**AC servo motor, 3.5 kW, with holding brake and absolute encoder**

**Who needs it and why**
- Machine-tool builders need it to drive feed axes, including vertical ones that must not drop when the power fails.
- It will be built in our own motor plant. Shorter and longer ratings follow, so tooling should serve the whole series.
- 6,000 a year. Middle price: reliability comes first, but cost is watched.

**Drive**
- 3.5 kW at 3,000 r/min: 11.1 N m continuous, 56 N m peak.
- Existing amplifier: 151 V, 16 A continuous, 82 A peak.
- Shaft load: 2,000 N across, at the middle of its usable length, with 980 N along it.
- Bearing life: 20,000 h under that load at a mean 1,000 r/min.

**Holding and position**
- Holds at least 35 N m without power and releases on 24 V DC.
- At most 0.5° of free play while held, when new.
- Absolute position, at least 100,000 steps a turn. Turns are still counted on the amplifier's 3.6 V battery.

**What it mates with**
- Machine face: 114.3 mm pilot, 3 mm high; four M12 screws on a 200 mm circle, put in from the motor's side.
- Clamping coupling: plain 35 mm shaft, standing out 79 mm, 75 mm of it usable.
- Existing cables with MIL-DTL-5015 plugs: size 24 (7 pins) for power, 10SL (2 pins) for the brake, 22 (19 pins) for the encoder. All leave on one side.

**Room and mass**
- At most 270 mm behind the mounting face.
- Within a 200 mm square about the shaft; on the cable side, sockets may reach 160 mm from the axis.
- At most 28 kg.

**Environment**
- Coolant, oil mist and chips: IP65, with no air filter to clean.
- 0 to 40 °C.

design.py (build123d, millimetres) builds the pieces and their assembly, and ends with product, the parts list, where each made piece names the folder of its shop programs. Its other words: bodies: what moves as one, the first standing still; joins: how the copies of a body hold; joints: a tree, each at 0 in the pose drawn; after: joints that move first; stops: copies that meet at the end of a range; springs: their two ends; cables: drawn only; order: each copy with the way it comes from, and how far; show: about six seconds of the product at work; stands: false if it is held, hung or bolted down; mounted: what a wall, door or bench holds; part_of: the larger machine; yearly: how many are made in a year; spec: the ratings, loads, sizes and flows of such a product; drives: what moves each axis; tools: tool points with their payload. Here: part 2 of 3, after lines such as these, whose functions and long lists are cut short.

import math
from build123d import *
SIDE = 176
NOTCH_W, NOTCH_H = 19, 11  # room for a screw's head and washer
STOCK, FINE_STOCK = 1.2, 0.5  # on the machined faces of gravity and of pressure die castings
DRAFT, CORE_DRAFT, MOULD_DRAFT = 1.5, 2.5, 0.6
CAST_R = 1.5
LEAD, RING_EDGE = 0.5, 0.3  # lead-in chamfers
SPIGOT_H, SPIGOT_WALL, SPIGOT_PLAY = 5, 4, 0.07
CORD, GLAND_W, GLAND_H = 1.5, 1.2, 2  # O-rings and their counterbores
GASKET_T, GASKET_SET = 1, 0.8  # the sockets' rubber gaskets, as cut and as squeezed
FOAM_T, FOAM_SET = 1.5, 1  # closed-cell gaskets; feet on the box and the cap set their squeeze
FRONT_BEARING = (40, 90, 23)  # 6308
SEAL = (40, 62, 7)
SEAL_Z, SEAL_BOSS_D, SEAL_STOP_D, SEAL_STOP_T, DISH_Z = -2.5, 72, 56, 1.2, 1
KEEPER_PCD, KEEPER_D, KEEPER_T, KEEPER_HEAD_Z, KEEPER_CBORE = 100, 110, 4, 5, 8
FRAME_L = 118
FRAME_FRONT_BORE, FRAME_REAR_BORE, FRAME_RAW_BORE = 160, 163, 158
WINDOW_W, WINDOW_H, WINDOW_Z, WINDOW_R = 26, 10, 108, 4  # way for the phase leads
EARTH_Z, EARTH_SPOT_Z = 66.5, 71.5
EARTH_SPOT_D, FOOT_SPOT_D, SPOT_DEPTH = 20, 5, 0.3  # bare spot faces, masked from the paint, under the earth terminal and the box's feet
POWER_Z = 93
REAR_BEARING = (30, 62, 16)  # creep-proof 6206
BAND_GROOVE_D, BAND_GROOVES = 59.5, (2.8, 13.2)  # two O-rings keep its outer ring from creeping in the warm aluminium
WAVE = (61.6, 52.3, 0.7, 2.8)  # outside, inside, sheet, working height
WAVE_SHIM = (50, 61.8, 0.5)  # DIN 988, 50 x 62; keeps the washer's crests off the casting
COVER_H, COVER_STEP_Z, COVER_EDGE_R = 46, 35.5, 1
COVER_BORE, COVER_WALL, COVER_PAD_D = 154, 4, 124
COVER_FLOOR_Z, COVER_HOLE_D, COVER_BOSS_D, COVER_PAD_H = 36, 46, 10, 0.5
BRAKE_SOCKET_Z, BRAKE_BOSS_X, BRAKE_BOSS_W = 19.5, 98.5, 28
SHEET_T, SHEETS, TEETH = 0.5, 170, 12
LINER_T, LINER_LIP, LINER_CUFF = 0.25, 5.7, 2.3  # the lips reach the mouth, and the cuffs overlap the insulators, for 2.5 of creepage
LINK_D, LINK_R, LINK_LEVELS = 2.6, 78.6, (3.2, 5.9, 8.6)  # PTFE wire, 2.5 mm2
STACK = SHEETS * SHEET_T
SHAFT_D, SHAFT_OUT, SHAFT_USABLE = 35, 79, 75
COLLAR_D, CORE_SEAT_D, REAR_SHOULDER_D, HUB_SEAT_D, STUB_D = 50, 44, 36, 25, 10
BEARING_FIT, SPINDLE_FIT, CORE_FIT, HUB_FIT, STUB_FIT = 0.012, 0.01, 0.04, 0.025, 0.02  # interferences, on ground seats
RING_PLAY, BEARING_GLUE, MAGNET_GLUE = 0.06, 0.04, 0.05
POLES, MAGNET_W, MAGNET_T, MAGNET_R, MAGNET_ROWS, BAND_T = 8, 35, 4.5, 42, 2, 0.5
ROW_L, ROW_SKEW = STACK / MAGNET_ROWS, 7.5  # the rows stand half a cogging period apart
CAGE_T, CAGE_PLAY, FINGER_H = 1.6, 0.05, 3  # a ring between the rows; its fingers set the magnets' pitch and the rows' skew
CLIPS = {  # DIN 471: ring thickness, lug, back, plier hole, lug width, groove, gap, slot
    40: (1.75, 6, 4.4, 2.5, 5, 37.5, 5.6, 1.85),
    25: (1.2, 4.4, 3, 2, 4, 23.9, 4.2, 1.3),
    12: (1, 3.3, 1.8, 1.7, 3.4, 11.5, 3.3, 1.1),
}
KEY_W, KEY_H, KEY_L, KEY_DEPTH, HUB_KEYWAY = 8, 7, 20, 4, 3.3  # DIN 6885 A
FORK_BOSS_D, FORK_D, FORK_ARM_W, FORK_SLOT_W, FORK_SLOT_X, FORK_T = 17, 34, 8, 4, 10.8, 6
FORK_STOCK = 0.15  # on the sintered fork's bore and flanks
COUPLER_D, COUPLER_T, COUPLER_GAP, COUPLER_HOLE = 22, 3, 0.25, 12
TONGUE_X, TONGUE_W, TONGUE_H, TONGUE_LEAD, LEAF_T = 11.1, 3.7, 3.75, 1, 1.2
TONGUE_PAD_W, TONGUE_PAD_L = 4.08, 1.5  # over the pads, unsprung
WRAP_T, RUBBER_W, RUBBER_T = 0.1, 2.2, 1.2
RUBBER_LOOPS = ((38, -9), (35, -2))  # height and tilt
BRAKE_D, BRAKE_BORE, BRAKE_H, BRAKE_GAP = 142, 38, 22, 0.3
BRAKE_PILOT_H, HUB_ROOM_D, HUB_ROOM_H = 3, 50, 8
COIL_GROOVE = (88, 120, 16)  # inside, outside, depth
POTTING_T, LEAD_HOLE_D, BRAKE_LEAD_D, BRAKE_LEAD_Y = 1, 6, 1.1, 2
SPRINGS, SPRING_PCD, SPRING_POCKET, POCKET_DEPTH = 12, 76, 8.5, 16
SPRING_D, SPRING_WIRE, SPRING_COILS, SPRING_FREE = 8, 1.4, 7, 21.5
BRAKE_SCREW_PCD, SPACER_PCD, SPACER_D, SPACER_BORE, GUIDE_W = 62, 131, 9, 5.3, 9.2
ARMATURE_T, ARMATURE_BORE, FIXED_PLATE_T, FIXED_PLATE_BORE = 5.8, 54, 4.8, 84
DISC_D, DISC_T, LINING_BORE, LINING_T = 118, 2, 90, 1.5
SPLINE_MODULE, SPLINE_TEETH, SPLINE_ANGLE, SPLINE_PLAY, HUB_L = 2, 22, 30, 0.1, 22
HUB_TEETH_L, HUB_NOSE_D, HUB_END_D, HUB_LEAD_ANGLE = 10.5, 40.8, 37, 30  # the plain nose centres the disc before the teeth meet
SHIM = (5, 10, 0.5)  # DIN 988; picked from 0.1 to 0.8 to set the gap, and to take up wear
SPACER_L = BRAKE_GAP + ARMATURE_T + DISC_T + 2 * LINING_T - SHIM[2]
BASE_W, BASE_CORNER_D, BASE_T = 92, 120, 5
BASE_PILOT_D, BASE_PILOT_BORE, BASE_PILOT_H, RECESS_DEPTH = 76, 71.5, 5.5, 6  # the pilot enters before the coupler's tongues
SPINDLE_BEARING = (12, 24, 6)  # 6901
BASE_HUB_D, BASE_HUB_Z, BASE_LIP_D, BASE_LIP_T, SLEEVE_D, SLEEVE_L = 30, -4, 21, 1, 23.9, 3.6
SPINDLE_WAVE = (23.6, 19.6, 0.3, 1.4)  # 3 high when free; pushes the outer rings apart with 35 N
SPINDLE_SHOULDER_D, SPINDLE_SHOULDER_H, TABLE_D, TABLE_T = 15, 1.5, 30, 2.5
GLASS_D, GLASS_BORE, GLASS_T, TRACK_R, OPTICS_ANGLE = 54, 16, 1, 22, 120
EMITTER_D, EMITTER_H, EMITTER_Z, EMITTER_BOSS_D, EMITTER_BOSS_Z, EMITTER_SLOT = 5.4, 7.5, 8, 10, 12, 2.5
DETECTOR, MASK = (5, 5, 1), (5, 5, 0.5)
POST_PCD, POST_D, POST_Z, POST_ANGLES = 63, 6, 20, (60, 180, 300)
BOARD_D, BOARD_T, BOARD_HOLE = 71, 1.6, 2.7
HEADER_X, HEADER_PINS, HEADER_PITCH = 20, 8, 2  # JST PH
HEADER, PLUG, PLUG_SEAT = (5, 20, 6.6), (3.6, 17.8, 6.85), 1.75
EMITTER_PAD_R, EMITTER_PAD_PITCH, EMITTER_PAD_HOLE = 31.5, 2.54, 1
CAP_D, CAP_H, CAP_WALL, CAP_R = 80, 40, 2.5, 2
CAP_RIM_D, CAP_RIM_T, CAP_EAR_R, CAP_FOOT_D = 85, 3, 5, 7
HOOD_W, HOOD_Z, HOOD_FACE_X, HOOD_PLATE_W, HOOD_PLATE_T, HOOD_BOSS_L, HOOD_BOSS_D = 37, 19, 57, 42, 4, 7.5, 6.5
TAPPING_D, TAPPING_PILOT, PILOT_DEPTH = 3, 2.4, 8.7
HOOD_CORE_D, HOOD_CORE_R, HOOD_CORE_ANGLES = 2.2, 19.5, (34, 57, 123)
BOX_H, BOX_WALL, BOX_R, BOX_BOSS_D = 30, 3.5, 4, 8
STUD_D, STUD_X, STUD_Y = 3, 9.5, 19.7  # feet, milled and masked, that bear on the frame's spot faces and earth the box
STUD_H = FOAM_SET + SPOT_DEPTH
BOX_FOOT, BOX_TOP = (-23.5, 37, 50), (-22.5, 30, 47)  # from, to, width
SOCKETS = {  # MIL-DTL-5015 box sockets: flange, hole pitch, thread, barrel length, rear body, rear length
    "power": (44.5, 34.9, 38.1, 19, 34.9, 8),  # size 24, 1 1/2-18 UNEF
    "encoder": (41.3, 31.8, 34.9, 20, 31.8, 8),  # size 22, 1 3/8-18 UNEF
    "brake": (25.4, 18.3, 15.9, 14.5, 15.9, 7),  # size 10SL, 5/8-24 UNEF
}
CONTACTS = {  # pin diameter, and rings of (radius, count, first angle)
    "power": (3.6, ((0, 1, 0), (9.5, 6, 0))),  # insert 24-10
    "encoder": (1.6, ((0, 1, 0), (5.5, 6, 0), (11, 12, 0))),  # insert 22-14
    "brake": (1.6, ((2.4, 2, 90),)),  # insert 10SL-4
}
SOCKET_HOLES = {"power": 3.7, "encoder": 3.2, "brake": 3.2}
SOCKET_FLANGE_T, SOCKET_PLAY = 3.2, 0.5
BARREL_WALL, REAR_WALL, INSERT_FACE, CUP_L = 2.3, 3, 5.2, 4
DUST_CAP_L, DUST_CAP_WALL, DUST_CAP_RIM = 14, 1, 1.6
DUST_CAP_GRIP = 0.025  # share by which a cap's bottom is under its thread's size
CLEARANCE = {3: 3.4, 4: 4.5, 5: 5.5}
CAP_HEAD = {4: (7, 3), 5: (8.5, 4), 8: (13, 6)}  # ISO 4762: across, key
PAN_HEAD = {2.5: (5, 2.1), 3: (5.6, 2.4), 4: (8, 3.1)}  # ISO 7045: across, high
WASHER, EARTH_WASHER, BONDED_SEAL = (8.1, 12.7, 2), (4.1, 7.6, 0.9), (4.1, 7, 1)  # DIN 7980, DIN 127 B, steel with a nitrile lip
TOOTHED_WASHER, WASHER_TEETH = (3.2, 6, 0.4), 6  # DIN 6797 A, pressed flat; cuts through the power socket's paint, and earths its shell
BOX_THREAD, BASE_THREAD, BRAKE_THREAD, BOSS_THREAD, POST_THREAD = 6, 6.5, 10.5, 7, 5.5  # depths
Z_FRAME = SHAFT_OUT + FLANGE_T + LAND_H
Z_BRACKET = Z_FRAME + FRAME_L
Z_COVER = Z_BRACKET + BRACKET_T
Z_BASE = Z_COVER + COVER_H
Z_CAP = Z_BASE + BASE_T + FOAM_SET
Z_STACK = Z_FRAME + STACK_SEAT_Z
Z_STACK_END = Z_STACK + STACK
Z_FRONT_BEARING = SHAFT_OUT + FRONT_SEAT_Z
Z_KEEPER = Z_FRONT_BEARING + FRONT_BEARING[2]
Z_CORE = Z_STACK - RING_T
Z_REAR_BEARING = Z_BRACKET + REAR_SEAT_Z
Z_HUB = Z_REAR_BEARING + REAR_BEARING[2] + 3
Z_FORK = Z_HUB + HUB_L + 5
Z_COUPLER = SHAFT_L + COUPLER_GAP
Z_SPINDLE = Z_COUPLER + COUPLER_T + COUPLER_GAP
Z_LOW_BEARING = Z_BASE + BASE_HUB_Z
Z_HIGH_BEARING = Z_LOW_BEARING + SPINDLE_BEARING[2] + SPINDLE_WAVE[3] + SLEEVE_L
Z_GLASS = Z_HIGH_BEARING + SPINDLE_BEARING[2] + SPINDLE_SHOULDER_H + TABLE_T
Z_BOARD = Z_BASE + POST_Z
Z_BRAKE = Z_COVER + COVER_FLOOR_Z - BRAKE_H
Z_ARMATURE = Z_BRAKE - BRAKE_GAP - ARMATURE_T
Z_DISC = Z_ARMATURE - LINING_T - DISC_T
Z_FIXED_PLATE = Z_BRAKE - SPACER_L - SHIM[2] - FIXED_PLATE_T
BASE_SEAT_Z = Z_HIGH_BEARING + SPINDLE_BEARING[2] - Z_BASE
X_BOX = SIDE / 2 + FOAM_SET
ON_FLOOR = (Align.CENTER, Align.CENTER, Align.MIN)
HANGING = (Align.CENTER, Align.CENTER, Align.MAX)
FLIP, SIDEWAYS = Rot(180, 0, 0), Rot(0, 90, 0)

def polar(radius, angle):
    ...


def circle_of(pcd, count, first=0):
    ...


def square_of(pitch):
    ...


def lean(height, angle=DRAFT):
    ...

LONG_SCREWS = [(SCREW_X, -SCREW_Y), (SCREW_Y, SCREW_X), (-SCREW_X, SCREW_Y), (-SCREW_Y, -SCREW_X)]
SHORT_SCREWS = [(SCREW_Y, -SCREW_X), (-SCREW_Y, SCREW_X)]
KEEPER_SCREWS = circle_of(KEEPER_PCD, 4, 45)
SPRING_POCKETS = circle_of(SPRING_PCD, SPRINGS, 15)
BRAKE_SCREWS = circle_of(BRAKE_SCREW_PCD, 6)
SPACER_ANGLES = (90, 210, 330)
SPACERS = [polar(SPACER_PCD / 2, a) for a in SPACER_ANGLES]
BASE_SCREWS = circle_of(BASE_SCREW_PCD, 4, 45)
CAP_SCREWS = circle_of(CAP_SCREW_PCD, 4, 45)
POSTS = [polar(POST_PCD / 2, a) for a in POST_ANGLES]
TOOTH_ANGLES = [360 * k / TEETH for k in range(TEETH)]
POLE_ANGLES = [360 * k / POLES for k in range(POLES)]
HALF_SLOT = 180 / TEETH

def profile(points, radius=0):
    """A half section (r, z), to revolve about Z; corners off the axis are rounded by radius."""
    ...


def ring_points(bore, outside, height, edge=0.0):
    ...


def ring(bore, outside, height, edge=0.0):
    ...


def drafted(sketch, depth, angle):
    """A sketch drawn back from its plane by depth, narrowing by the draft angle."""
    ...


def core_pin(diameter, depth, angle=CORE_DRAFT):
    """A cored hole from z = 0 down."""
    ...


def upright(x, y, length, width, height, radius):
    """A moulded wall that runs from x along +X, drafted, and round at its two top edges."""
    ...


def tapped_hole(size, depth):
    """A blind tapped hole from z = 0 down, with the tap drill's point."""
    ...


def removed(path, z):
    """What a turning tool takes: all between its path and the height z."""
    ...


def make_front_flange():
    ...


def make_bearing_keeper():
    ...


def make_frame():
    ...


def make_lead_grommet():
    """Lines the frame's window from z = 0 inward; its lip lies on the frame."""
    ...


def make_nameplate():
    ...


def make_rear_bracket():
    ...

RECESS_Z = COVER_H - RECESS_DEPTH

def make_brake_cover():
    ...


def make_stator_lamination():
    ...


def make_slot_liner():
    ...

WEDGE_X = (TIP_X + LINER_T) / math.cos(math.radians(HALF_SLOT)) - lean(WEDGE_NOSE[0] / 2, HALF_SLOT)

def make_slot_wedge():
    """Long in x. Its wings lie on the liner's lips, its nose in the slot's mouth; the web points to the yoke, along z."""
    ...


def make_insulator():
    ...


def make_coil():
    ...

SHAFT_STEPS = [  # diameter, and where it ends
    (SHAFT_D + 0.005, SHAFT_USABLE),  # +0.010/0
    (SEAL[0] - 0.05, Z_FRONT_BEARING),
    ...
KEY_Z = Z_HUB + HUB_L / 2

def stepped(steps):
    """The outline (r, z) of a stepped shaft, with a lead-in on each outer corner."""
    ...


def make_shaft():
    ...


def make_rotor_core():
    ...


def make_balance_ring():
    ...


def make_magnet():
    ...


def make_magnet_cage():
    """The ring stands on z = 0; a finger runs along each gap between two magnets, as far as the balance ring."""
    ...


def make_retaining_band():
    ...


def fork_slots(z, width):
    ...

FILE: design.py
def fork_outline():
    """As it is sintered, without its bore."""
    with BuildSketch() as outline:
        Circle(FORK_BOSS_D / 2)
        Rectangle(FORK_D, FORK_ARM_W)
        fillet([v for v in outline.vertices() if abs(v.X) < FORK_BOSS_D / 2], 2)
        add(fork_slots(0, FORK_SLOT_W - 2 * FORK_STOCK), mode=Mode.SUBTRACT)
        fillet([v for v in outline.vertices() if abs(v.X) > FORK_D / 2 - 0.01], 0.5)
    return outline.sketch


def make_coupling_fork():
    """The coupler enters from +z, where the slots have their lead-ins."""
    with BuildPart() as fork:
        extrude(fork_outline(), FORK_T)
        Hole(STUB_D / 2)
        extrude(fork_slots(0, FORK_SLOT_W), FORK_T, mode=Mode.SUBTRACT)
        extrude(fork_slots(FORK_T - LEAD, FORK_SLOT_W), LEAD, taper=-45, mode=Mode.SUBTRACT)
    return fork.part


def coupler_tongue():
    """Along +x, from the coupler's top face down into the fork, before it is slit."""
    end, root, pad = FORK_D / 2, TONGUE_W / 2, TONGUE_PAD_W / 2
    side = [(TONGUE_X, root), (end - 2 * TONGUE_PAD_L, root), (end - TONGUE_PAD_L, pad), (end, pad)]
    flank = [(pad - LEAD, -TONGUE_H), (pad + LEAD, 2 * TONGUE_LEAD - TONGUE_H), (pad + LEAD, COUPLER_T)]
    with BuildPart() as tongue:
        with BuildSketch(Plane.XY.offset(-TONGUE_H)):
            Polygon(*[(x, -y) for x, y in side], *side[::-1], align=None)
            with Locations((TONGUE_X, 0)):
                Circle(root)
        extrude(amount=TONGUE_H + COUPLER_T)
        with BuildSketch(Plane.YZ):
            Polygon(*flank, *[(-y, z) for y, z in flank[::-1]], align=None)
        extrude(amount=FORK_D, mode=Mode.INTERSECT)  # lead-ins
    return tongue.part


def make_coupler():
    with BuildPart() as coupler:
        revolve(profile(ring_points(COUPLER_HOLE, COUPLER_D, COUPLER_T)), Axis.Z)
        with Locations(Location(), Pos(0, 0, COUPLER_T) * Rot(0, 0, 90) * FLIP):
            with PolarLocations(0, 2):
                add(coupler_tongue())
        with BuildSketch(Plane.XY.offset(-TONGUE_H)):
            with PolarLocations(TONGUE_X + FORK_D / 4, 4):
                SlotCenterToCenter(FORK_D / 2, TONGUE_W - 2 * LEAF_T)
        extrude(amount=COUPLER_T + 2 * TONGUE_H, mode=Mode.SUBTRACT)
    return coupler.part


# ---- Brake ---------------------------------------------------------------------------------------------
LEAD_HOLE_Z = Z_COVER + BRAKE_SOCKET_Z - Z_BRAKE


def spline_points(play, root, tip):
    """Straight-flanked teeth, root and tip measured from the pitch circle."""
    pitch_r, points = SPLINE_MODULE * SPLINE_TEETH / 2, []
    for k in range(SPLINE_TEETH):
        for side, depth in ((-1, root), (-1, tip), (1, tip), (1, root)):
            half = (math.pi * SPLINE_MODULE / 2 + play) / 2 - lean(depth, SPLINE_ANGLE)
            points.append(polar(pitch_r + depth, 360 * k / SPLINE_TEETH + side * math.degrees(half / (pitch_r + depth))))
    return points


HUB_SPLINE = spline_points(-SPLINE_PLAY, -0.75 * SPLINE_MODULE, 0.5 * SPLINE_MODULE)
DISC_SPLINE = spline_points(0, -0.4 * SPLINE_MODULE, 0.7 * SPLINE_MODULE)
HUB_TIP_R, SPLINE_R = SPLINE_MODULE * (SPLINE_TEETH + 1) / 2, 0.4
HUB_NOSE_PATH = [(HUB_END_D / 2, HUB_L), (HUB_NOSE_D / 2, HUB_L - lean((HUB_NOSE_D - HUB_END_D) / 2, 90 - HUB_LEAD_ANGLE)),
                 (HUB_NOSE_D / 2, HUB_TEETH_L + lean(HUB_TIP_R - HUB_NOSE_D / 2, HUB_LEAD_ANGLE)), (HUB_TIP_R + LEAD, HUB_TEETH_L - lean(LEAD, HUB_LEAD_ANGLE))]


def hub_outline(bore):
    with BuildSketch() as outline:
        Polygon(*HUB_SPLINE, align=None)
        fillet(outline.vertices(), SPLINE_R)
        Circle(bore / 2, mode=Mode.SUBTRACT)
        RectangleRounded(HUB_SEAT_D / 2 + HUB_KEYWAY, KEY_W + 0.04, 0.25, align=(Align.MIN, Align.CENTER), mode=Mode.SUBTRACT)
    return outline.sketch


def make_brake_hub():
    with BuildPart() as hub:
        extrude(hub_outline(HUB_SEAT_D), HUB_L)
        revolve(removed(HUB_NOSE_PATH, HUB_L + 1), Axis.Z, mode=Mode.SUBTRACT)
        revolve(profile([(0, 0), (HUB_SEAT_D / 2 + LEAD, 0), (HUB_SEAT_D / 2 - 1, LEAD + 1), (0, LEAD + 1)]), Axis.Z, mode=Mode.SUBTRACT)
    return hub.part


def make_brake_disc():
    with BuildPart() as disc:
        with BuildSketch() as outline:
            Circle(DISC_D / 2)
            Polygon(*DISC_SPLINE, align=None, mode=Mode.SUBTRACT)
            fillet([v for v in outline.vertices() if math.hypot(v.X, v.Y) < LINING_BORE / 2], SPLINE_R)
        extrude(amount=DISC_T)
    return disc.part


def make_brake_lining():
    with BuildPart() as lining:
        revolve(profile(ring_points(LINING_BORE, DISC_D, LINING_T)), Axis.Z)
    return lining.part


BRAKE_PILOT_R, BRAKE_TOP = (COVER_HOLE_D - SPIGOT_PLAY) / 2, BRAKE_H + BRAKE_PILOT_H
BRAKE_BACK_PATH = [(BRAKE_PILOT_R - LEAD, BRAKE_TOP), (BRAKE_PILOT_R, BRAKE_TOP - LEAD), (BRAKE_PILOT_R, BRAKE_H), (BRAKE_D / 2 - LEAD, BRAKE_H), (BRAKE_D / 2, BRAKE_H - LEAD)]
BRAKE_BORE_PATH = [(HUB_ROOM_D / 2 + LEAD, 0), (HUB_ROOM_D / 2, LEAD), (HUB_ROOM_D / 2, HUB_ROOM_H), (BRAKE_BORE / 2 + LEAD, HUB_ROOM_H), (BRAKE_BORE / 2, HUB_ROOM_H + LEAD), (BRAKE_BORE / 2, BRAKE_TOP)]


def make_brake_body():
    with BuildPart() as body:
        revolve(profile([*BRAKE_BORE_PATH, *BRAKE_BACK_PATH, (BRAKE_D / 2, LEAD), (BRAKE_D / 2 - LEAD, 0)]), Axis.Z)
        add(ring(*COIL_GROOVE), mode=Mode.SUBTRACT)
        with Locations(*SPRING_POCKETS):
            Cylinder(SPRING_POCKET / 2, POCKET_DEPTH, align=ON_FLOOR, mode=Mode.SUBTRACT)
        with Locations(*[Pos(x, y) * FLIP for x, y in SPACERS], *[Pos(x, y, BRAKE_H) for x, y in BRAKE_SCREWS]):
            add(tapped_hole(5, BRAKE_THREAD), mode=Mode.SUBTRACT)
        with Locations(Pos(COIL_GROOVE[1] / 2 - 2, 0, LEAD_HOLE_Z) * SIDEWAYS):
            Cylinder(LEAD_HOLE_D / 2, BRAKE_D / 4, align=ON_FLOOR, mode=Mode.SUBTRACT)
    return body.part


def make_brake_coil():
    with BuildPart() as coil:
        revolve(profile(ring_points(COIL_GROOVE[0] + 2 * POTTING_T, COIL_GROOVE[1] - 2 * POTTING_T, COIL_GROOVE[2] - BRAKE_GAP - POTTING_T)), Axis.Z)
    return coil.part


def make_potting():
    with BuildPart() as potting:
        revolve(profile(ring_points(*COIL_GROOVE[:2], COIL_GROOVE[2] - BRAKE_GAP)), Axis.Z)
        with Locations((0, 0, POTTING_T)):
            add(make_brake_coil(), mode=Mode.SUBTRACT)
        with BuildSketch(Plane.YZ.offset(COIL_GROOVE[1] / 2 - POTTING_T / 2)):  # it fills the lead hole, and grips the leads
            with Locations((0, LEAD_HOLE_Z - BRAKE_GAP)):
                Circle(LEAD_HOLE_D / 2)
        extrude(amount=(BRAKE_D - COIL_GROOVE[1]) / 2)
        with Locations(*[Pos(COIL_GROOVE[1] / 2 - 2, side * BRAKE_LEAD_Y, LEAD_HOLE_Z - BRAKE_GAP) * SIDEWAYS for side in (1, -1)]):
            Cylinder(BRAKE_LEAD_D / 2, BRAKE_D / 4, align=ON_FLOOR, mode=Mode.SUBTRACT)
    return potting.part


def make_brake_spring():
    with BuildPart() as spring:
        revolve(profile(ring_points(SPRING_D - 2 * SPRING_WIRE, SPRING_D, POCKET_DEPTH + BRAKE_GAP)), Axis.Z)
    return spring.part


def make_brake_armature():
    with BuildPart() as armature:
        with BuildSketch():
            Circle(BRAKE_D / 2)
            Circle(ARMATURE_BORE / 2, mode=Mode.SUBTRACT)
            with PolarLocations(SPACER_PCD / 2 + GUIDE_W / 2, len(SPACERS), SPACER_ANGLES[0]):
                SlotCenterToCenter(GUIDE_W, GUIDE_W, mode=Mode.SUBTRACT)
        extrude(amount=ARMATURE_T)
    return armature.part


def make_fixed_plate():
    with BuildPart() as plate:
        with BuildSketch():
            Circle(BRAKE_D / 2)
            Circle(FIXED_PLATE_BORE / 2, mode=Mode.SUBTRACT)
        extrude(amount=FIXED_PLATE_T)
        with Locations(*SPACERS):
            Hole(CLEARANCE[5] / 2)
    return plate.part


def make_brake_spacer():
    with BuildPart() as spacer:
        revolve(profile(ring_points(SPACER_BORE, SPACER_D, SPACER_L)), Axis.Z)
        chamfer(spacer.edges().filter_by(GeomType.CIRCLE).group_by(SortBy.RADIUS)[-1], RING_EDGE)
    return spacer.part


# ---- Encoder -------------------------------------------------------------------------------------------
BASE_PILOT_R = (BASE_PILOT_D - SPIGOT_PLAY) / 2
BASE_FACE_PATH = [(BASE_PILOT_R - LEAD, -BASE_PILOT_H), (BASE_PILOT_R, LEAD - BASE_PILOT_H), (BASE_PILOT_R, 0), (BASE_CORNER_D / 2 + 2, 0)]
BASE_SEAT_R = (SPINDLE_BEARING[1] + BEARING_GLUE) / 2
BASE_SEAT_PATH = [(BASE_SEAT_R + LEAD, BASE_HUB_Z), (BASE_SEAT_R, BASE_HUB_Z + LEAD), (BASE_SEAT_R, BASE_SEAT_Z), (BASE_LIP_D / 2 - 0.5, BASE_SEAT_Z)]
OPTICS = Rot(0, 0, OPTICS_ANGLE)


def encoder_base_casting():
    seat, hub_top, bore_r = BASE_SEAT_Z - 0.3, BASE_SEAT_Z + BASE_LIP_T, SPINDLE_BEARING[1] / 2 - 0.3
    with BuildPart() as casting:
        with BuildSketch(Plane.XY.offset(-FINE_STOCK)) as outline:
            Rectangle(BASE_W, BASE_W)
            Circle(BASE_CORNER_D / 2, mode=Mode.INTERSECT)
            Rectangle(HOOD_FACE_X, HOOD_PLATE_W + 1, align=(Align.MIN, Align.CENTER))
            fillet(outline.vertices(), CAST_R)
        extrude(amount=BASE_T + FINE_STOCK, taper=2 * DRAFT)
        revolve(profile([(BASE_PILOT_BORE / 2 - 0.3, 0), (BASE_PILOT_BORE / 2, -BASE_PILOT_H), (BASE_PILOT_R + 0.3, -BASE_PILOT_H), (BASE_PILOT_R + FINE_STOCK, 0)]), Axis.Z)
        revolve(profile([(0, BASE_HUB_Z), (BASE_HUB_D / 2, BASE_HUB_Z), (BASE_HUB_D / 2 + 0.4, 0), (BASE_HUB_D / 2 + 0.4, BASE_T), (BASE_HUB_D / 2, hub_top), (0, hub_top)]), Axis.Z)
        with BuildSketch(Plane.XY.offset(BASE_T)):
            with Locations(*POSTS):
                Circle(POST_D / 2 + lean(POST_Z - BASE_T, 2))
        extrude(amount=POST_Z - BASE_T, taper=2)
        with BuildSketch(Plane.XY.offset(BASE_T)):
            with Locations(OPTICS * Pos(TRACK_R, 0)):
                Circle(EMITTER_BOSS_D / 2)
        extrude(amount=EMITTER_BOSS_Z - BASE_T, taper=CORE_DRAFT)
        with BuildSketch(Plane.XY.offset(EMITTER_BOSS_Z), mode=Mode.PRIVATE) as pocket:
            with Locations(OPTICS * Pos(TRACK_R, 0)):
                Circle(EMITTER_D / 2 + 0.25)
                Rectangle(EMITTER_BOSS_D / 2 + 1, EMITTER_SLOT, align=(Align.MIN, Align.CENTER))
        add(drafted(pocket.sketch, EMITTER_BOSS_Z - EMITTER_Z, CORE_DRAFT), mode=Mode.SUBTRACT)
        bore = [(0, BASE_HUB_Z), (bore_r, BASE_HUB_Z), (bore_r - lean(seat - BASE_HUB_Z), seat), (BASE_LIP_D / 2 + 0.1, seat), (BASE_LIP_D / 2, hub_top), (0, hub_top)]
        revolve(profile(bore), Axis.Z, mode=Mode.SUBTRACT)
    return casting.part


def make_encoder_base():
    with BuildPart() as base:
        add(encoder_base_casting())
        for path in (BASE_FACE_PATH, BASE_SEAT_PATH):
            revolve(removed(path, -BASE_PILOT_H - 2), Axis.Z, mode=Mode.SUBTRACT)
        with Locations(*BASE_SCREWS):
            Hole(CLEARANCE[4] / 2)
        with Locations(*CAP_SCREWS):
            Hole(3 / 2)
        with Locations(*[(x, y, POST_Z) for x, y in POSTS]):
            add(tapped_hole(2.5, POST_THREAD), mode=Mode.SUBTRACT)
    return base.part


SPINDLE_SEAT_END = Z_HIGH_BEARING + SPINDLE_BEARING[2] - Z_SPINDLE
SPINDLE_STEPS = [
    (STUB_D + STUB_FIT, FORK_T),
    (SPINDLE_BEARING[0] + SPINDLE_FIT, SPINDLE_SEAT_END),
    (SPINDLE_SHOULDER_D, SPINDLE_SEAT_END + SPINDLE_SHOULDER_H),
    (TABLE_D, Z_GLASS - Z_SPINDLE),
    (GLASS_BORE - 0.05, Z_GLASS - Z_SPINDLE + 2 * GLASS_T),
]
SPINDLE_GROOVE_Z = Z_LOW_BEARING - Z_SPINDLE - CLIPS[12][7]


def make_encoder_spindle():
    with BuildPart() as spindle:
        revolve(profile([(0, 0), *stepped(SPINDLE_STEPS), (0, SPINDLE_STEPS[-1][1])]), Axis.Z)
        with Locations((0, 0, SPINDLE_GROOVE_Z)):
            add(ring(CLIPS[12][5], SPINDLE_SHOULDER_D, CLIPS[12][7]), mode=Mode.SUBTRACT)
    return spindle.part


def make_bearing_sleeve():
    with BuildPart() as sleeve:
        revolve(profile(ring_points(BASE_LIP_D, SLEEVE_D, SLEEVE_L, RING_EDGE)), Axis.Z)
    return sleeve.part


def make_code_disc():
    with BuildPart() as disc:
        revolve(profile(ring_points(GLASS_BORE, GLASS_D, GLASS_T)), Axis.Z)
    return disc.part


def make_emitter():
    with BuildPart() as emitter:
        Cylinder(EMITTER_D / 2, EMITTER_H, align=ON_FLOOR)
        fillet(emitter.edges().sort_by(Axis.Z)[-1], EMITTER_D / 3)
    return emitter.part


def make_detector():
    with BuildPart() as detector:
        Box(*DETECTOR, align=HANGING)
    return detector.part


def make_mask():
    with BuildPart() as mask:
        Box(*MASK, align=HANGING)
    return mask.part


EMITTER_PADS = [tuple((OPTICS * Pos(EMITTER_PAD_R, side * EMITTER_PAD_PITCH / 2)).position)[:2] for side in (1, -1)]


def make_encoder_board():
    with BuildPart() as board:
        Cylinder(BOARD_D / 2, BOARD_T, align=ON_FLOOR)
        with Locations(*POSTS):
            Hole(BOARD_HOLE / 2)
        with Locations(*EMITTER_PADS):
            Hole(EMITTER_PAD_HOLE / 2)
    return board.part


def plug_outline(z):
    with BuildSketch(Plane.XY.offset(z)) as outline:
        Rectangle(PLUG[0], PLUG[1])
        with Locations((-PLUG[0] / 2, 0)):
            Rectangle(HEADER[0] - PLUG[0], PLUG[1] / 2)  # key
    return outline.sketch


def make_board_header():
    with BuildPart() as header:
        Box(*HEADER, align=ON_FLOOR)
        extrude(plug_outline(PLUG_SEAT), HEADER[2], mode=Mode.SUBTRACT)
    return header.part


def make_board_plug():
    with BuildPart() as plug:
        extrude(plug_outline(0), PLUG[2])
        chamfer(plug.faces().sort_by(Axis.Z)[0].edges(), 0.3)
    return plug.part


def cap_foot(ear_r, mode):
    """The cap's rim, with an ear or a notch at each screw."""
    with BuildSketch() as foot:
        Circle(CAP_RIM_D / 2)
        Rectangle(HOOD_FACE_X, HOOD_PLATE_W, align=(Align.MIN, Align.CENTER))
        with Locations(*CAP_SCREWS):
            Circle(ear_r, mode=mode)
        fillet([v for v in foot.vertices() if v.X < HOOD_FACE_X - 1], 1.5)
    return foot.sketch


def hood_section(radius, bottom):
    """An arch about the socket's axis, with drafted sides."""
    y, z = polar(radius, DRAFT)
    foot = y + lean(HOOD_Z + z - bottom)
    with BuildSketch(Plane.YZ) as arch:
        with BuildLine():
            Polyline((y, HOOD_Z + z), (foot, bottom), (-foot, bottom), (-y, HOOD_Z + z))
            ThreePointArc((y, HOOD_Z + z), (0, HOOD_Z + radius), (-y, HOOD_Z + z))
        make_face()
    return arch.sketch


HOOD_ROOM_X = HOOD_FACE_X - HOOD_PLATE_T - HOOD_BOSS_L
ENCODER_SOCKET_FACE = Plane((HOOD_FACE_X, 0, HOOD_Z), x_dir=(0, 0, -1), z_dir=(1, 0, 0))


def cap_room():
    r, high = CAP_D / 2 - CAP_WALL, CAP_H - CAP_WALL
    with BuildPart() as room:
        extrude(hood_section(HOOD_W / 2 - CAP_WALL, 0), HOOD_ROOM_X + 2, dir=(1, 0, 0))
        split(bisect_by=Plane((HOOD_ROOM_X + lean(high), 0, 0), z_dir=(1, 0, lean(1))), keep=Keep.BOTTOM)
        revolve(profile([(0, 0), (r, 0), (r - lean(high), high), (0, high)]), Axis.Z)
        fillet(room.edges().sort_by(Axis.Z)[-1], 1)
    return room.part


def cap_socket_holes():
    with BuildPart() as holes:
        with Locations(ENCODER_SOCKET_FACE):
            add(core_pin(SOCKETS["encoder"][4] + 2 * SOCKET_PLAY, HOOD_FACE_X - HOOD_ROOM_X, 1))
        with BuildSketch(ENCODER_SOCKET_FACE):
            with Locations(*square_of(SOCKETS["encoder"][1])):
                Circle(TAPPING_PILOT / 2)
            with Locations(*[polar(HOOD_CORE_R, side * angle) for angle in HOOD_CORE_ANGLES for side in (1, -1)]):
                Circle(HOOD_CORE_D / 2)  # cores out the bosses
        extrude(amount=-PILOT_DEPTH)
    return holes.part


def cap_pad(x, y, width, height, radius):
    """An upright on the hood, from x to past the socket's face; its sizes hold at the top."""
    flare = lean(height, MOULD_DRAFT)
    return upright(x - flare, y, HOOD_FACE_X - x + 3, width + 2 * flare, height, radius)


def make_encoder_cap():
    pitch = SOCKETS["encoder"][1]
    with BuildPart() as cap:
        revolve(profile([(0, 0), (CAP_D / 2, 0), (CAP_D / 2 - lean(CAP_H), CAP_H), (0, CAP_H)]), Axis.Z)
        extrude(hood_section(HOOD_W / 2, 0), HOOD_FACE_X - 1, dir=(1, 0, 0))
        fillet([e for e in cap.edges() if e.geom_type not in (GeomType.LINE, GeomType.CIRCLE)], CAP_R)  # blends the hood into the cap
        fillet(cap.faces().sort_by(Axis.Z)[-1].edges(), CAP_R)
        extrude(cap_foot(CAP_EAR_R, Mode.ADD), CAP_RIM_T, taper=DRAFT)
        add(cap_pad(HOOD_FACE_X - HOOD_PLATE_T + 0.5, 0, HOOD_PLATE_W - 0.5, CAP_H, 4))
        for side in (1, -1):
            add(cap_pad(HOOD_ROOM_X + 1, side * pitch / 2, HOOD_BOSS_D, HOOD_Z + (pitch + HOOD_BOSS_D) / 2, HOOD_BOSS_D / 2 - 0.3))
        split(bisect_by=ENCODER_SOCKET_FACE, keep=Keep.BOTTOM)
        add(cap_room(), mode=Mode.SUBTRACT)
        add(cap_socket_holes(), mode=Mode.SUBTRACT)
        with Locations(*CAP_SCREWS):
            add(core_pin(CAP_FOOT_D, FOAM_SET))
            Hole(CLEARANCE[3] / 2)
    return cap.part


def cap_gasket_outline():
    with BuildSketch() as outline:
        add(cap_foot(CAP_FOOT_D / 2 + 0.2, Mode.SUBTRACT))
        Circle(CAP_D / 2 - CAP_WALL, mode=Mode.SUBTRACT)
        RectangleRounded(HOOD_ROOM_X + 1, HOOD_W - 4, 2, align=(Align.MIN, Align.CENTER), mode=Mode.SUBTRACT)
    return outline.sketch


def make_cap_gasket():
    with BuildPart() as gasket:
        extrude(cap_gasket_outline(), FOAM_T)
    return gasket.part


# ---- Power box, sockets and dust caps: z along the socket's axis, x toward the shaft --------------------
BOX_HOLES = square_of(SOCKETS["power"][1])
BOX_STUDS = [(math.copysign(STUD_X, x), math.copysign(STUD_Y, y)) for x, y in BOX_HOLES]


def box_section(z, inset=0.0):
    start, end, width = (a + (b - a) * z / BOX_H for a, b in zip(BOX_FOOT, BOX_TOP))
    with BuildSketch(Plane.XY.offset(z)) as section:
        with Locations(((start + end) / 2, 0)):
            RectangleRounded(end - start - 2 * inset, width - 2 * inset, max(BOX_R - inset, CAST_R))
    return section.sketch


def box_pillars(z):
    """The pillars that the socket's screws pass through, each tied to its wall."""
    with BuildSketch(Plane.XY.offset(z)) as pillars:
        for x, y in BOX_HOLES:
            reach_x = BOX_BOSS_D * (x < 0)
            with Locations((x - reach_x / 2, y + math.copysign(BOX_BOSS_D / 2, y))):
                RectangleRounded(BOX_BOSS_D + reach_x + 2 * lean(z), 2 * BOX_BOSS_D + 2 * lean(z), BOX_BOSS_D / 2)
    return pillars.sketch


def box_pads(z):
    """A pad beside each pillar, for a foot."""
    with BuildSketch(Plane.XY.offset(z)) as pads:
        with Locations(*[(x + math.copysign(STUD_D / 2, x), y + math.copysign(STUD_D, y)) for x, y in BOX_STUDS]):
            RectangleRounded(3 * STUD_D + 2 * lean(z), 3 * STUD_D + 0.4 + 2 * lean(z), CAST_R + lean(z))
    return pads.sketch


def box_room():
    roof = BOX_H - BOX_WALL
    with BuildPart() as room:
        loft([box_section(0, BOX_WALL), box_section(roof, BOX_WALL)])
        for posts in (box_pillars(roof), box_pads(roof)):
            add(drafted(posts, roof, DRAFT), mode=Mode.SUBTRACT)
        with BuildSketch(Plane.XY.offset(roof)):
            Circle((SOCKETS["power"][4] + SOCKET_PLAY) / 2 + 0.2)
        extrude(amount=BOX_WALL, taper=CORE_DRAFT)
        with Locations(*[Pos(x, y) * FLIP for x, y in BOX_HOLES]):
            add(core_pin(CLEARANCE[3] + 2 * lean(BOX_H), BOX_H, DRAFT))
    return room.part


def power_box_casting():
    with BuildPart() as casting:
        loft([box_section(0), box_section(BOX_H)])
        add(box_room(), mode=Mode.SUBTRACT)
        with Locations(*BOX_STUDS):
            add(core_pin(STUD_D, STUD_H + FINE_STOCK))
    return casting.part


def make_power_box():
    with BuildPart() as box:
        add(power_box_casting())
        split(bisect_by=Plane.XY.offset(-STUD_H), keep=Keep.TOP)
    return box.part


def box_gasket_outline():
    with BuildSketch(mode=Mode.PRIVATE) as opening:
        add(box_section(0, BOX_WALL))
        with Locations(*BOX_HOLES):
            Circle(CLEARANCE[3] / 2 + 3.1, mode=Mode.SUBTRACT)
    with BuildSketch() as outline:
        add(box_section(0))
        add(opening.faces().sort_by(SortBy.AREA)[-1], mode=Mode.SUBTRACT)
        with Locations(*BOX_HOLES):
            Circle(CLEARANCE[3] / 2, mode=Mode.SUBTRACT)
    return outline.sketch


def make_box_gasket():
    with BuildPart() as gasket:
        extrude(box_gasket_outline(), FOAM_T)
    return gasket.part


def contacts(kind):
    return [p for radius, count, first in CONTACTS[kind][1] for p in circle_of(2 * radius, count, first)]


def socket_flange(kind, bore=0.0):
    width, pitch = SOCKETS[kind][:2]
    with BuildSketch() as flange:
        RectangleRounded(width, width, (width - pitch) / 2 - 1)
        with Locations(*square_of(pitch)):
            Circle(SOCKET_HOLES[kind] / 2, mode=Mode.SUBTRACT)
        if bore:
            Circle(bore / 2, mode=Mode.SUBTRACT)
    return flange.sketch

def socket_shell(kind):
    _, _, thread, length, rear, rear_l = SOCKETS[kind]
    r, mouth = thread / 2, SOCKET_FLANGE_T + length
    neck_z, bore_r = mouth - DUST_CAP_L - 0.5, r - BARREL_WALL
    with BuildPart() as shell:
        extrude(socket_flange(kind), SOCKET_FLANGE_T)
        revolve(profile([(0, -rear_l), (rear / 2, -rear_l), (rear / 2, 0), (r - 0.8, 0), (r - 0.8, neck_z), (r, neck_z + 0.8), (r, mouth - 0.8), (r - 0.8, mouth), (bore_r, mouth), (bore_r, INSERT_FACE), (0, INSERT_FACE)]), Axis.Z)
        Hole(rear / 2 - REAR_WALL)
        with Locations((bore_r, 0, INSERT_FACE)):
            Box(2.4, 2.4, mouth - INSERT_FACE - 1, align=ON_FLOOR)  # key
    return shell.part


def socket_insert(kind):
    rear, rear_l = SOCKETS[kind][4:]
    with BuildPart() as insert:
        with BuildSketch(Plane.XY.offset(-rear_l)):
            Circle(rear / 2 - REAR_WALL)
            with Locations(*contacts(kind)):
                Circle(CONTACTS[kind][0] / 2, mode=Mode.SUBTRACT)
        extrude(amount=rear_l + INSERT_FACE)
    return insert.part


def socket_contact(kind):
    """A pin, with its solder cup behind the insert."""
    r, behind = CONTACTS[kind][0] / 2, SOCKETS[kind][5] + CUP_L
    with BuildPart() as contact:
        with Locations((0, 0, -behind)):
            Cylinder(r, behind + SOCKET_FLANGE_T + SOCKETS[kind][3] - 4, align=ON_FLOOR)
        fillet(contact.edges().sort_by(Axis.Z)[-1], 0.75 * r)
    return contact.part


def socket_gasket(kind):
    with BuildPart() as gasket:
        extrude(socket_flange(kind, SOCKETS[kind][4] + SOCKET_PLAY), GASKET_T)
    return gasket.part


def dust_cap(kind):
    """Its skirt hangs from z = 0, the socket's mouth."""
    r, skirt = SOCKETS[kind][2] / 2, DUST_CAP_WALL - DUST_CAP_L
    outer = r + DUST_CAP_WALL
    with BuildPart() as cap:
        revolve(profile([(0, 0), (r * (1 - DUST_CAP_GRIP), 0), (r, skirt), (outer - 0.15, skirt), (outer, -1.5), (outer + DUST_CAP_RIM, 0.2), (outer + DUST_CAP_RIM - 0.03, DUST_CAP_WALL), (0, DUST_CAP_WALL)]), Axis.Z)
    return cap.part


def make_power_dust_cap():
    return dust_cap("power")


def make_encoder_dust_cap():
    return dust_cap("encoder")


def make_brake_dust_cap():
    return dust_cap("brake")


# ---- Standard parts ------------------------------------------------------------------------------------
def cap_screw(size, length):
    head, key = CAP_HEAD[size]
    with BuildPart() as screw:
        revolve(profile([(0, -length), (size / 2 - 0.5, -length), (size / 2, 0.5 - length), (size / 2, 0), (head / 2, 0), (head / 2, 0.9 * size), (head / 2 - 0.1 * size, size), (0, size)]), Axis.Z)
        with BuildSketch(Plane.XY.offset(size)):
            RegularPolygon(key / 2, 6, major_radius=False)
        extrude(amount=-0.55 * size, mode=Mode.SUBTRACT)
    return screw.part


def pan_screw(size, length):
    head, high = PAN_HEAD[size]
    with BuildPart() as screw:
        revolve(profile([(0, -length), (0.38 * size, -length), (size / 2, 0.12 * size - length), (size / 2, 0), (head / 2, 0), (head / 2, high), (0, high)]), Axis.Z)
        fillet(screw.edges().sort_by(Axis.Z)[-1], 0.55 * high)
        with BuildSketch(Plane.XY.offset(high)):
            Rectangle(0.5 * head, 0.12 * head)
            Rectangle(0.12 * head, 0.5 * head)
        extrude(amount=-0.55 * high, mode=Mode.SUBTRACT)
    return screw.part


def bearing_sizes(bearing):
    """The lands of the two rings, the ball circle's radius, a ball's radius, and the edges."""
    bore, outside, width = bearing
    section = outside - bore
    return bore + 0.32 * section, bore + 0.74 * section, (bore + outside) / 4, 0.15 * section, min(0.04 * width + 0.1, 0.8)


def inner_ring(bearing):
    land, _, pitch_r, ball_r, edge = bearing_sizes(bearing)
    with BuildPart() as part:
        revolve(profile(ring_points(bearing[0], land, bearing[2], edge)), Axis.Z)
        with Locations((0, 0, bearing[2] / 2)):
            Torus(pitch_r, ball_r + 0.02, mode=Mode.SUBTRACT)
    return part.part


def outer_ring(bearing):
    inner_land, land, pitch_r, ball_r, edge = bearing_sizes(bearing)
    with BuildPart() as part:
        revolve(profile(ring_points(land, bearing[1], bearing[2], edge)), Axis.Z)
        with Locations((0, 0, edge), (0, 0, bearing[2] - 2 * edge)):
            add(ring(inner_land + 0.1, land, edge))
        with Locations((0, 0, bearing[2] / 2)):
            Torus(pitch_r, ball_r)
    return part.part


def creep_proof_ring(bearing):
    with BuildPart() as part:
        add(outer_ring(bearing))
        with Locations(*[(0, 0, z - GLAND_H / 2) for z in BAND_GROOVES]):
            add(ring(BAND_GROOVE_D, bearing[1] + 1, GLAND_H), mode=Mode.SUBTRACT)
    return part.part


def circlip(size):
    thick, lug, back, hole, wide, groove, gap, _ = CLIPS[size]
    inner, across = groove / 2, (gap + wide) / 2
    with BuildPart() as clip:
        with BuildSketch():
            with Locations((0, 0.2 * back)):
                Circle(inner + 0.8 * back)
            with Locations((-across, -0.6 * inner), (across, -0.6 * inner)):
                Rectangle(wide, inner + lug, align=(Align.CENTER, Align.MAX))
            Circle(inner + lug, mode=Mode.INTERSECT)
            Circle(inner, mode=Mode.SUBTRACT)
            Rectangle(gap, inner + 2 * lug, align=(Align.CENTER, Align.MAX), mode=Mode.SUBTRACT)
            down = math.sqrt((inner + lug - hole) ** 2 - across**2)
            with Locations((-across, -down), (across, -down)):
                Circle(hole / 2, mode=Mode.SUBTRACT)
        extrude(amount=thick)
    return clip.part


def o_ring(bore):
    with BuildPart() as part:
        Torus((bore + CORD) / 2, CORD / 2)
    return part.part


def make_oil_seal():
    """Its closed back and dust lip are at z = 0; the open side, with the sprung lip, faces the oil."""
    r, h, w = SEAL[0] / 2, (SEAL[1] - SEAL[0]) / 2, SEAL[2]
    case = [(0.93, 0), (1, 0.1), (1, 0.9), (0.93, 1), (0.76, 1), (0.72, 0.95), (0.72, 0.28)]
    lips = [(0.3, 0.28), (0.25, 0.42), (0.3, 0.56), (0.3, 0.76), (0.36, 0.8), (0.36, 0.88), (0.3, 0.95), (0.23, 0.95), (-0.01, 0.72), (0.205, 0.28), (0.2, 0.18), (-0.01, 0.1), (-0.01, 0.04), (0.22, 0)]
    with BuildPart() as seal:
        with BuildSketch(Plane.XZ):
            Polygon(*[(r + a * h, b * w) for a, b in case], *[(r + a * w, b * w) for a, b in lips], align=None)
        revolve(axis=Axis.Z)
    return seal.part


def wave_washer(outside, inside, sheet, high):
    wave, turns = (high - sheet) / 2, [math.radians(10 * k) for k in range(36)]
    rims = [Edge.make_spline([(d / 2 * math.cos(a), d / 2 * math.sin(a), wave + wave * math.cos(3 * a)) for a in turns], periodic=True) for d in (inside, outside)]
    with BuildPart() as washer:
        extrude(Face.make_surface_from_curves(*rims), sheet, dir=(0, 0, 1))
    return washer.part


def make_key():
    with BuildPart() as key:
        with BuildSketch():
            SlotOverall(KEY_L, KEY_W)
        extrude(amount=KEY_H)
        chamfer(key.edges().filter_by(Plane.XY), 0.3)
    return key.part


TERMINAL = (4.3, 8, 1.6, 4.2, 7, 14)  # hole, palm, its thickness, tube, its length, to its end


def make_earth_terminal():
    hole, palm, thick, tube, barrel, reach = TERMINAL
    with BuildPart() as terminal:
        with BuildSketch():
            Circle(palm / 2)
            Rectangle(reach - barrel + 0.5, 0.85 * tube, align=(Align.MIN, Align.CENTER))
            Circle(hole / 2, mode=Mode.SUBTRACT)
        extrude(amount=thick)
        with BuildSketch(Plane.YZ.offset(reach - barrel)):
            with Locations((0, tube / 2 + 0.05)):
                Circle(tube / 2)
                Circle(LINK_D / 2, mode=Mode.SUBTRACT)
        extrude(amount=barrel)
    return terminal.part


def make_toothed_washer():
    bore, outside, thick = TOOTHED_WASHER
    with BuildPart() as washer:
        with BuildSketch():
            Circle(outside / 2)
            Circle(bore / 2, mode=Mode.SUBTRACT)
            with PolarLocations(outside / 2, WASHER_TEETH):
                Rectangle((outside - bore) / 2, 1, mode=Mode.SUBTRACT)
        extrude(amount=thick)
    return washer.part


def make_shaft_wrap():
    return ring(SHAFT_STEPS[0][0], SHAFT_D + 2 * WRAP_T, SHAFT_USABLE - 2)


def make_rubber_band():
    """Doubled into two loops, which cross on one side."""
    bore = SHAFT_D + 2 * WRAP_T
    with BuildPart() as band:
        for z, tilt in RUBBER_LOOPS:
            with Locations(Pos(0, 0, z) * Rot(0, tilt, 0)):
                Box(2 * SHAFT_D, 2 * SHAFT_D, RUBBER_W)
        add(ring(bore, bore + 2 * RUBBER_T, SHAFT_USABLE), mode=Mode.INTERSECT)
    return band.part


# ---- Places --------------------------------------------------------------------------------------------
SOCKET_SEATS = {  # the face under each socket's gasket
    "power": (X_BOX + BOX_H, Z_FRAME + POWER_Z),
    "encoder": (HOOD_FACE_X, Z_CAP + HOOD_Z),
    "brake": (BRAKE_BOSS_X, Z_COVER + BRAKE_SOCKET_Z),
}
GASKET_SINK, FOAM_SINK = (GASKET_T - GASKET_SET) / 2, (FOAM_T - FOAM_SET) / 2


def up(z):
    return Pos(0, 0, z)


def on_socket(kind, out=0.0, x=0.0, y=0.0):
    """A place on a socket, out from the back of its flange."""
    seat_x, z = SOCKET_SEATS[kind]
    return Pos(seat_x + GASKET_SET + out, 0, z) * SIDEWAYS * Pos(x, y)


def on_frame(z):
    """A place on the frame's flat, under the power box."""
    return Pos(SIDE / 2, 0, Z_FRAME + z) * SIDEWAYS


def socket_screws(kind):
    return [on_socket(kind, SOCKET_FLANGE_T, x, y) for x, y in square_of(SOCKETS[kind][1])]


def socket_contacts(kind):
    return [on_socket(kind, 0, x, y) for x, y in contacts(kind)]


def socket_mouth(kind):
    return on_socket(kind, SOCKET_FLANGE_T + SOCKETS[kind][3])


if __name__ == "__main__":
    lamination, liner, insulator, coil = make_stator_lamination(), make_slot_liner(), make_insulator(), make_coil()
    wedge, toothed_washer, creep_band = make_slot_wedge(), make_toothed_washer(), o_ring(BAND_GROOVE_D)
    magnet, balance_ring, fork, lining = make_magnet(), make_balance_ring(), make_coupling_fork(), make_brake_lining()
    spring, spacer, washer = make_brake_spring(), make_brake_spacer(), ring(*WASHER)
    housing_screw, cover_screw, keeper_screw = cap_screw(8, 25), cap_screw(8, 60), cap_screw(4, 30)
    body_screw, plate_screw, base_screw = cap_screw(5, 12), cap_screw(5, 25), cap_screw(4, 10)
    cap_fixing, board_screw, box_screw = pan_screw(3, 8), pan_screw(2.5, 6), pan_screw(3, 40)
    brake_socket_screw, tapping_screw = pan_screw(3, 10), pan_screw(TAPPING_D, 12)
    band, bonded_seal, shim = make_retaining_band(), ring(*BONDED_SEAL), ring(*SHIM)
    contact = {kind: socket_contact(kind) for kind in SOCKETS}
    small_inner, small_outer = inner_ring(SPINDLE_BEARING), outer_ring(SPINDLE_BEARING)
    seats = [Pos(x, y, SHAFT_OUT + NOTCH_H) * FLIP for x, y in LONG_SCREWS] + [Pos(x, y, Z_COVER) for x, y in SHORT_SCREWS]
    cover_seats = [Pos(x, y, Z_COVER + COVER_STEP_Z) for x, y in LONG_SCREWS]
    keeper_seats = [Pos(x, y, SHAFT_OUT + KEEPER_HEAD_Z) * FLIP for x, y in KEEPER_SCREWS]
    rows = [up(Z_STACK + row * ROW_L) * Rot(0, 0, row * ROW_SKEW) for row in range(MAGNET_ROWS)]
    earth = on_frame(EARTH_Z) * up(-SPOT_DEPTH) * Rot(0, 0, 180)
    assembly = Compound(children=[
        up(SHAFT_OUT) * make_front_flange(),  # Front flange-1
        up(Z_FRAME) * make_frame(),  # Frame-1
        up(Z_BRACKET) * make_rear_bracket(),  # Rear bracket-1
        up(Z_COVER) * make_brake_cover(),  # Brake cover-1
        Pos(0, -SIDE / 2, Z_FRAME + FRAME_L / 2 + 1) * Rot(90, 0, 0) * make_nameplate(),  # Nameplate-1
        *[seat * washer for seat in seats + cover_seats],  # Spring washer
        *[seat * up(WASHER[2]) * housing_screw for seat in seats],  # Housing screw
        *[seat * up(WASHER[2]) * cover_screw for seat in cover_seats],  # Cover screw
        up(Z_FRAME + GLAND_H / 2) * o_ring(FRAME_FRONT_BORE),  # Front O-ring-1
        up(Z_BRACKET - GLAND_H / 2) * o_ring(FRAME_REAR_BORE),  # Rear O-ring-1
        up(Z_COVER + GLAND_H / 2) * o_ring(COVER_BORE),  # Cover O-ring-1
        up(Z_BASE - GLAND_H / 2) * o_ring(BASE_PILOT_D),  # Encoder O-ring-1
        *[up(Z_STACK + k * SHEET_T) * lamination for k in range(SHEETS)],  # Stator lamination
        *[up(Z_STACK - LINER_CUFF) * Rot(0, 0, a + HALF_SLOT) * liner for a in TOOTH_ANGLES],  # Slot liner
        *[Rot(0, 0, a) * end * insulator for end in (up(Z_STACK) * FLIP, up(Z_STACK_END)) for a in TOOTH_ANGLES],  # Insulator
        *[up(Z_STACK + STACK / 2) * Rot(0, 0, a) * coil for a in TOOTH_ANGLES],  # Coil
        *[Rot(0, 0, a + HALF_SLOT) * Pos(WEDGE_X, 0, Z_STACK + STACK / 2) * SIDEWAYS * wedge for a in TOOTH_ANGLES],  # Slot wedge
        on_frame(WINDOW_Z) * make_lead_grommet(),  # Lead grommet-1
        Location() * make_shaft(),  # Shaft-1
        up(Z_CORE) * make_rotor_core(),  # Rotor core-1
        *[up(z) * balance_ring for z in (Z_CORE, Z_STACK_END)],  # Balance ring
        up(Z_STACK + ROW_L - CAGE_T / 2) * make_magnet_cage(),  # Magnet cage-1
        *[row * up(k * CAGE_T / 2 + CAGE_PLAY) * Rot(0, 0, a) * magnet for k, row in enumerate(rows) for a in POLE_ANGLES],  # Magnet
        *[row * band for row in rows],  # Retaining band
        up(Z_FRONT_BEARING) * inner_ring(FRONT_BEARING),  # Front bearing inner-1
        up(Z_FRONT_BEARING) * outer_ring(FRONT_BEARING),  # Front bearing outer-1
        up(Z_FRONT_BEARING - CLIPS[40][0]) * circlip(40),  # Bearing circlip-1
        up(Z_KEEPER) * make_bearing_keeper(),  # Bearing keeper-1
        *[seat * bonded_seal for seat in keeper_seats],  # Bonded seal
        *[seat * up(BONDED_SEAL[2]) * keeper_screw for seat in keeper_seats],  # Keeper screw
        up(SHAFT_OUT + SEAL_Z + SEAL[2]) * FLIP * make_oil_seal(),  # Oil seal-1
        up(Z_REAR_BEARING) * inner_ring(REAR_BEARING),  # Rear bearing inner-1
        up(Z_REAR_BEARING) * creep_proof_ring(REAR_BEARING),  # Rear bearing outer-1
        *[up(Z_REAR_BEARING + z) * creep_band for z in BAND_GROOVES],  # Rear bearing O-ring
        up(Z_REAR_BEARING + REAR_BEARING[2]) * wave_washer(*WAVE),  # Wave washer-1
        up(Z_REAR_BEARING + REAR_BEARING[2] + WAVE[3]) * ring(*WAVE_SHIM),  # Bearing shim-1
        Pos(HUB_SEAT_D / 2 - KEY_DEPTH, 0, KEY_Z) * SIDEWAYS * make_key(),  # Key-1
        up(Z_HUB) * make_brake_hub(),  # Brake hub-1
        up(Z_HUB + HUB_L) * circlip(25),  # Hub circlip-1
        up(Z_BRAKE) * make_brake_body(),  # Brake body-1
        up(Z_BRAKE + BRAKE_GAP + POTTING_T) * make_brake_coil(),  # Brake coil-1
        up(Z_BRAKE + BRAKE_GAP) * make_potting(),  # Potting-1
        *[Pos(x, y, Z_BRAKE - BRAKE_GAP) * spring for x, y in SPRING_POCKETS],  # Brake spring
        up(Z_ARMATURE) * make_brake_armature(),  # Brake armature-1
        up(Z_DISC) * make_brake_disc(),  # Brake disc-1
        *[up(z) * lining for z in (Z_DISC - LINING_T, Z_DISC + DISC_T)],  # Brake lining
        *[Pos(x, y, Z_BRAKE - SPACER_L) * spacer for x, y in SPACERS],  # Brake spacer
        *[Pos(x, y, Z_FIXED_PLATE + FIXED_PLATE_T) * shim for x, y in SPACERS],  # Brake shim
        up(Z_FIXED_PLATE) * make_fixed_plate(),  # Fixed plate-1
        *[Pos(x, y, Z_FIXED_PLATE) * FLIP * plate_screw for x, y in SPACERS],  # Plate screw
        *[Pos(x, y, Z_COVER + RECESS_Z) * body_screw for x, y in BRAKE_SCREWS],  # Brake screw
        *[place * fork for place in (up(Z_FORK), up(Z_SPINDLE + FORK_T) * Rot(0, 0, 90) * FLIP)],  # Coupling fork
        up(Z_COUPLER) * make_coupler(),  # Coupler-1
        up(Z_BASE) * make_encoder_base(),  # Encoder base-1
        *[Pos(x, y, Z_BASE + BASE_T) * base_screw for x, y in BASE_SCREWS],  # Base screw
        up(Z_SPINDLE) * make_encoder_spindle(),  # Encoder spindle-1
        *[up(z) * small_inner for z in (Z_LOW_BEARING, Z_HIGH_BEARING)],  # Spindle bearing inner
        *[up(z) * small_outer for z in (Z_LOW_BEARING, Z_HIGH_BEARING)],  # Spindle bearing outer
        up(Z_HIGH_BEARING - SLEEVE_L) * make_bearing_sleeve(),  # Bearing sleeve-1
        up(Z_LOW_BEARING + SPINDLE_BEARING[2]) * wave_washer(*SPINDLE_WAVE),  # Spindle wave washer-1
        up(Z_LOW_BEARING - CLIPS[12][0]) * circlip(12),  # Spindle circlip-1
        up(Z_GLASS) * make_code_disc(),  # Code disc-1
        OPTICS * Pos(TRACK_R, 0, Z_BASE + EMITTER_Z) * make_emitter(),  # Emitter-1
        OPTICS * Pos(TRACK_R, 0, Z_BOARD - DETECTOR[2]) * make_mask(),  # Mask-1
        OPTICS * Pos(TRACK_R, 0, Z_BOARD) * make_detector(),  # Detector-1
        up(Z_BOARD) * make_encoder_board(),  # Encoder board-1
        *[Pos(x, y, Z_BOARD + BOARD_T) * board_screw for x, y in POSTS],  # Board screw
        Pos(HEADER_X, 0, Z_BOARD + BOARD_T) * make_board_header(),  # Board header-1
        Pos(HEADER_X, 0, Z_BOARD + BOARD_T + PLUG_SEAT) * make_board_plug(),  # Board plug-1
        up(Z_BASE + BASE_T - FOAM_SINK) * make_cap_gasket(),  # Cap gasket-1
        up(Z_CAP) * make_encoder_cap(),  # Encoder cap-1
        *[Pos(x, y, Z_CAP + CAP_RIM_T) * cap_fixing for x, y in CAP_SCREWS],  # Cap screw
        earth * make_earth_terminal(),  # Earth terminal-1
        earth * up(TERMINAL[2]) * ring(*EARTH_WASHER),  # Earth washer-1
        earth * up(TERMINAL[2] + EARTH_WASHER[2]) * pan_screw(4, 8),  # Earth screw-1
        on_frame(POWER_Z) * up(-FOAM_SINK) * make_box_gasket(),  # Box gasket-1
        on_frame(POWER_Z) * up(FOAM_SET) * make_power_box(),  # Power box-1
        on_socket("power", GASKET_SINK - GASKET_T) * socket_gasket("power"),  # Power gasket-1
        on_socket("power") * socket_shell("power"),  # Power socket-1
        on_socket("power") * socket_insert("power"),  # Power insert-1
        *[place * contact["power"] for place in socket_contacts("power")],  # Power contact
        *[place * toothed_washer for place in socket_screws("power")],  # Toothed washer
        *[place * up(TOOTHED_WASHER[2]) * box_screw for place in socket_screws("power")],  # Box screw
        socket_mouth("power") * make_power_dust_cap(),  # Power dust cap-1
        on_socket("brake", GASKET_SINK - GASKET_T) * socket_gasket("brake"),  # Brake gasket-1
        on_socket("brake") * socket_shell("brake"),  # Brake socket-1
        on_socket("brake") * socket_insert("brake"),  # Brake insert-1
        *[place * contact["brake"] for place in socket_contacts("brake")],  # Brake contact
        *[place * brake_socket_screw for place in socket_screws("brake")],  # Brake socket screw
        socket_mouth("brake") * make_brake_dust_cap(),  # Brake dust cap-1
        on_socket("encoder", GASKET_SINK - GASKET_T) * socket_gasket("encoder"),  # Encoder gasket-1
        on_socket("encoder") * socket_shell("encoder"),  # Encoder socket-1
        on_socket("encoder") * socket_insert("encoder"),  # Encoder insert-1
        *[place * contact["encoder"] for place in socket_contacts("encoder")],  # Encoder contact
        *[place * tapping_screw for place in socket_screws("encoder")],  # Encoder socket screw
        socket_mouth("encoder") * make_encoder_dust_cap(),  # Encoder dust cap-1
        up(1) * make_shaft_wrap(),  # Shaft wrap-1
        Location() * make_rubber_band(),  # Rubber band-1
    ])


# ---- Product -------------------------------------------------------------------------------------------
BODY = "motor"
UP, DOWN, OUT, IN = (0, 0, 1), (0, 0, -1), (1, 0, 0), (-1, 0, 0)


def copies(name, first, last=None):
    return [f"{name}-{k}" for k in (range(1, first + 1) if last is None else range(first, last + 1))]


def made(name, material, finish, **more):
    return {name: {"folder": name.lower().replace(" ", "_"), "material": material, "finish": finish, **more}}


def bought(name, what, finish, material=None, grams=None, **more):
    facts = {"material": material, "grams": grams}
    return {name: {"bought": what, "finish": finish, **{k: v for k, v in facts.items() if v}, **more}}


def bearing(name, what, inner_grams, outer_grams):
    return bought(f"{name} inner", what, "bright steel", "bearing steel", inner_grams) | bought(f"{name} outer", what, "bright steel", "bearing steel", outer_grams)


def socket(name, what, shell_grams, insert_grams, contact_grams):
    return (bought(f"{name} socket", what, "black paint", "aluminium", shell_grams) | bought(f"{name} insert", what, "black rubber", "rubber CR", insert_grams)
            | bought(f"{name} contact", what, "brass", "brass", contact_grams))


def socket_copies(name):
    return [f"{name} socket-1", f"{name} insert-1", *copies(f"{name} contact", len(contacts(name.lower())))]


def put(names, way, travel):
    return {"put": [names] if isinstance(names, str) else names, "from": list(way), "travel": travel}


def wind(names, how="wound"):
    return {"put": [names] if isinstance(names, str) else names, "in_place": how}


def way_point(point, heading):
    return [BODY, [round(v, 2) for v in point], [round(v, 3) for v in Vector(heading).normalized()]]


def round_point(radius, angle, z, outward=0):
    """A point of a wire that runs round the stator, heading outward by that angle."""
    return way_point((*polar(radius, angle), z), (*polar(1, angle + 90 - outward), 0))


def wire(d, colour, points):
    return {"d": d, "finish": f"{colour} plastic", "through": points}
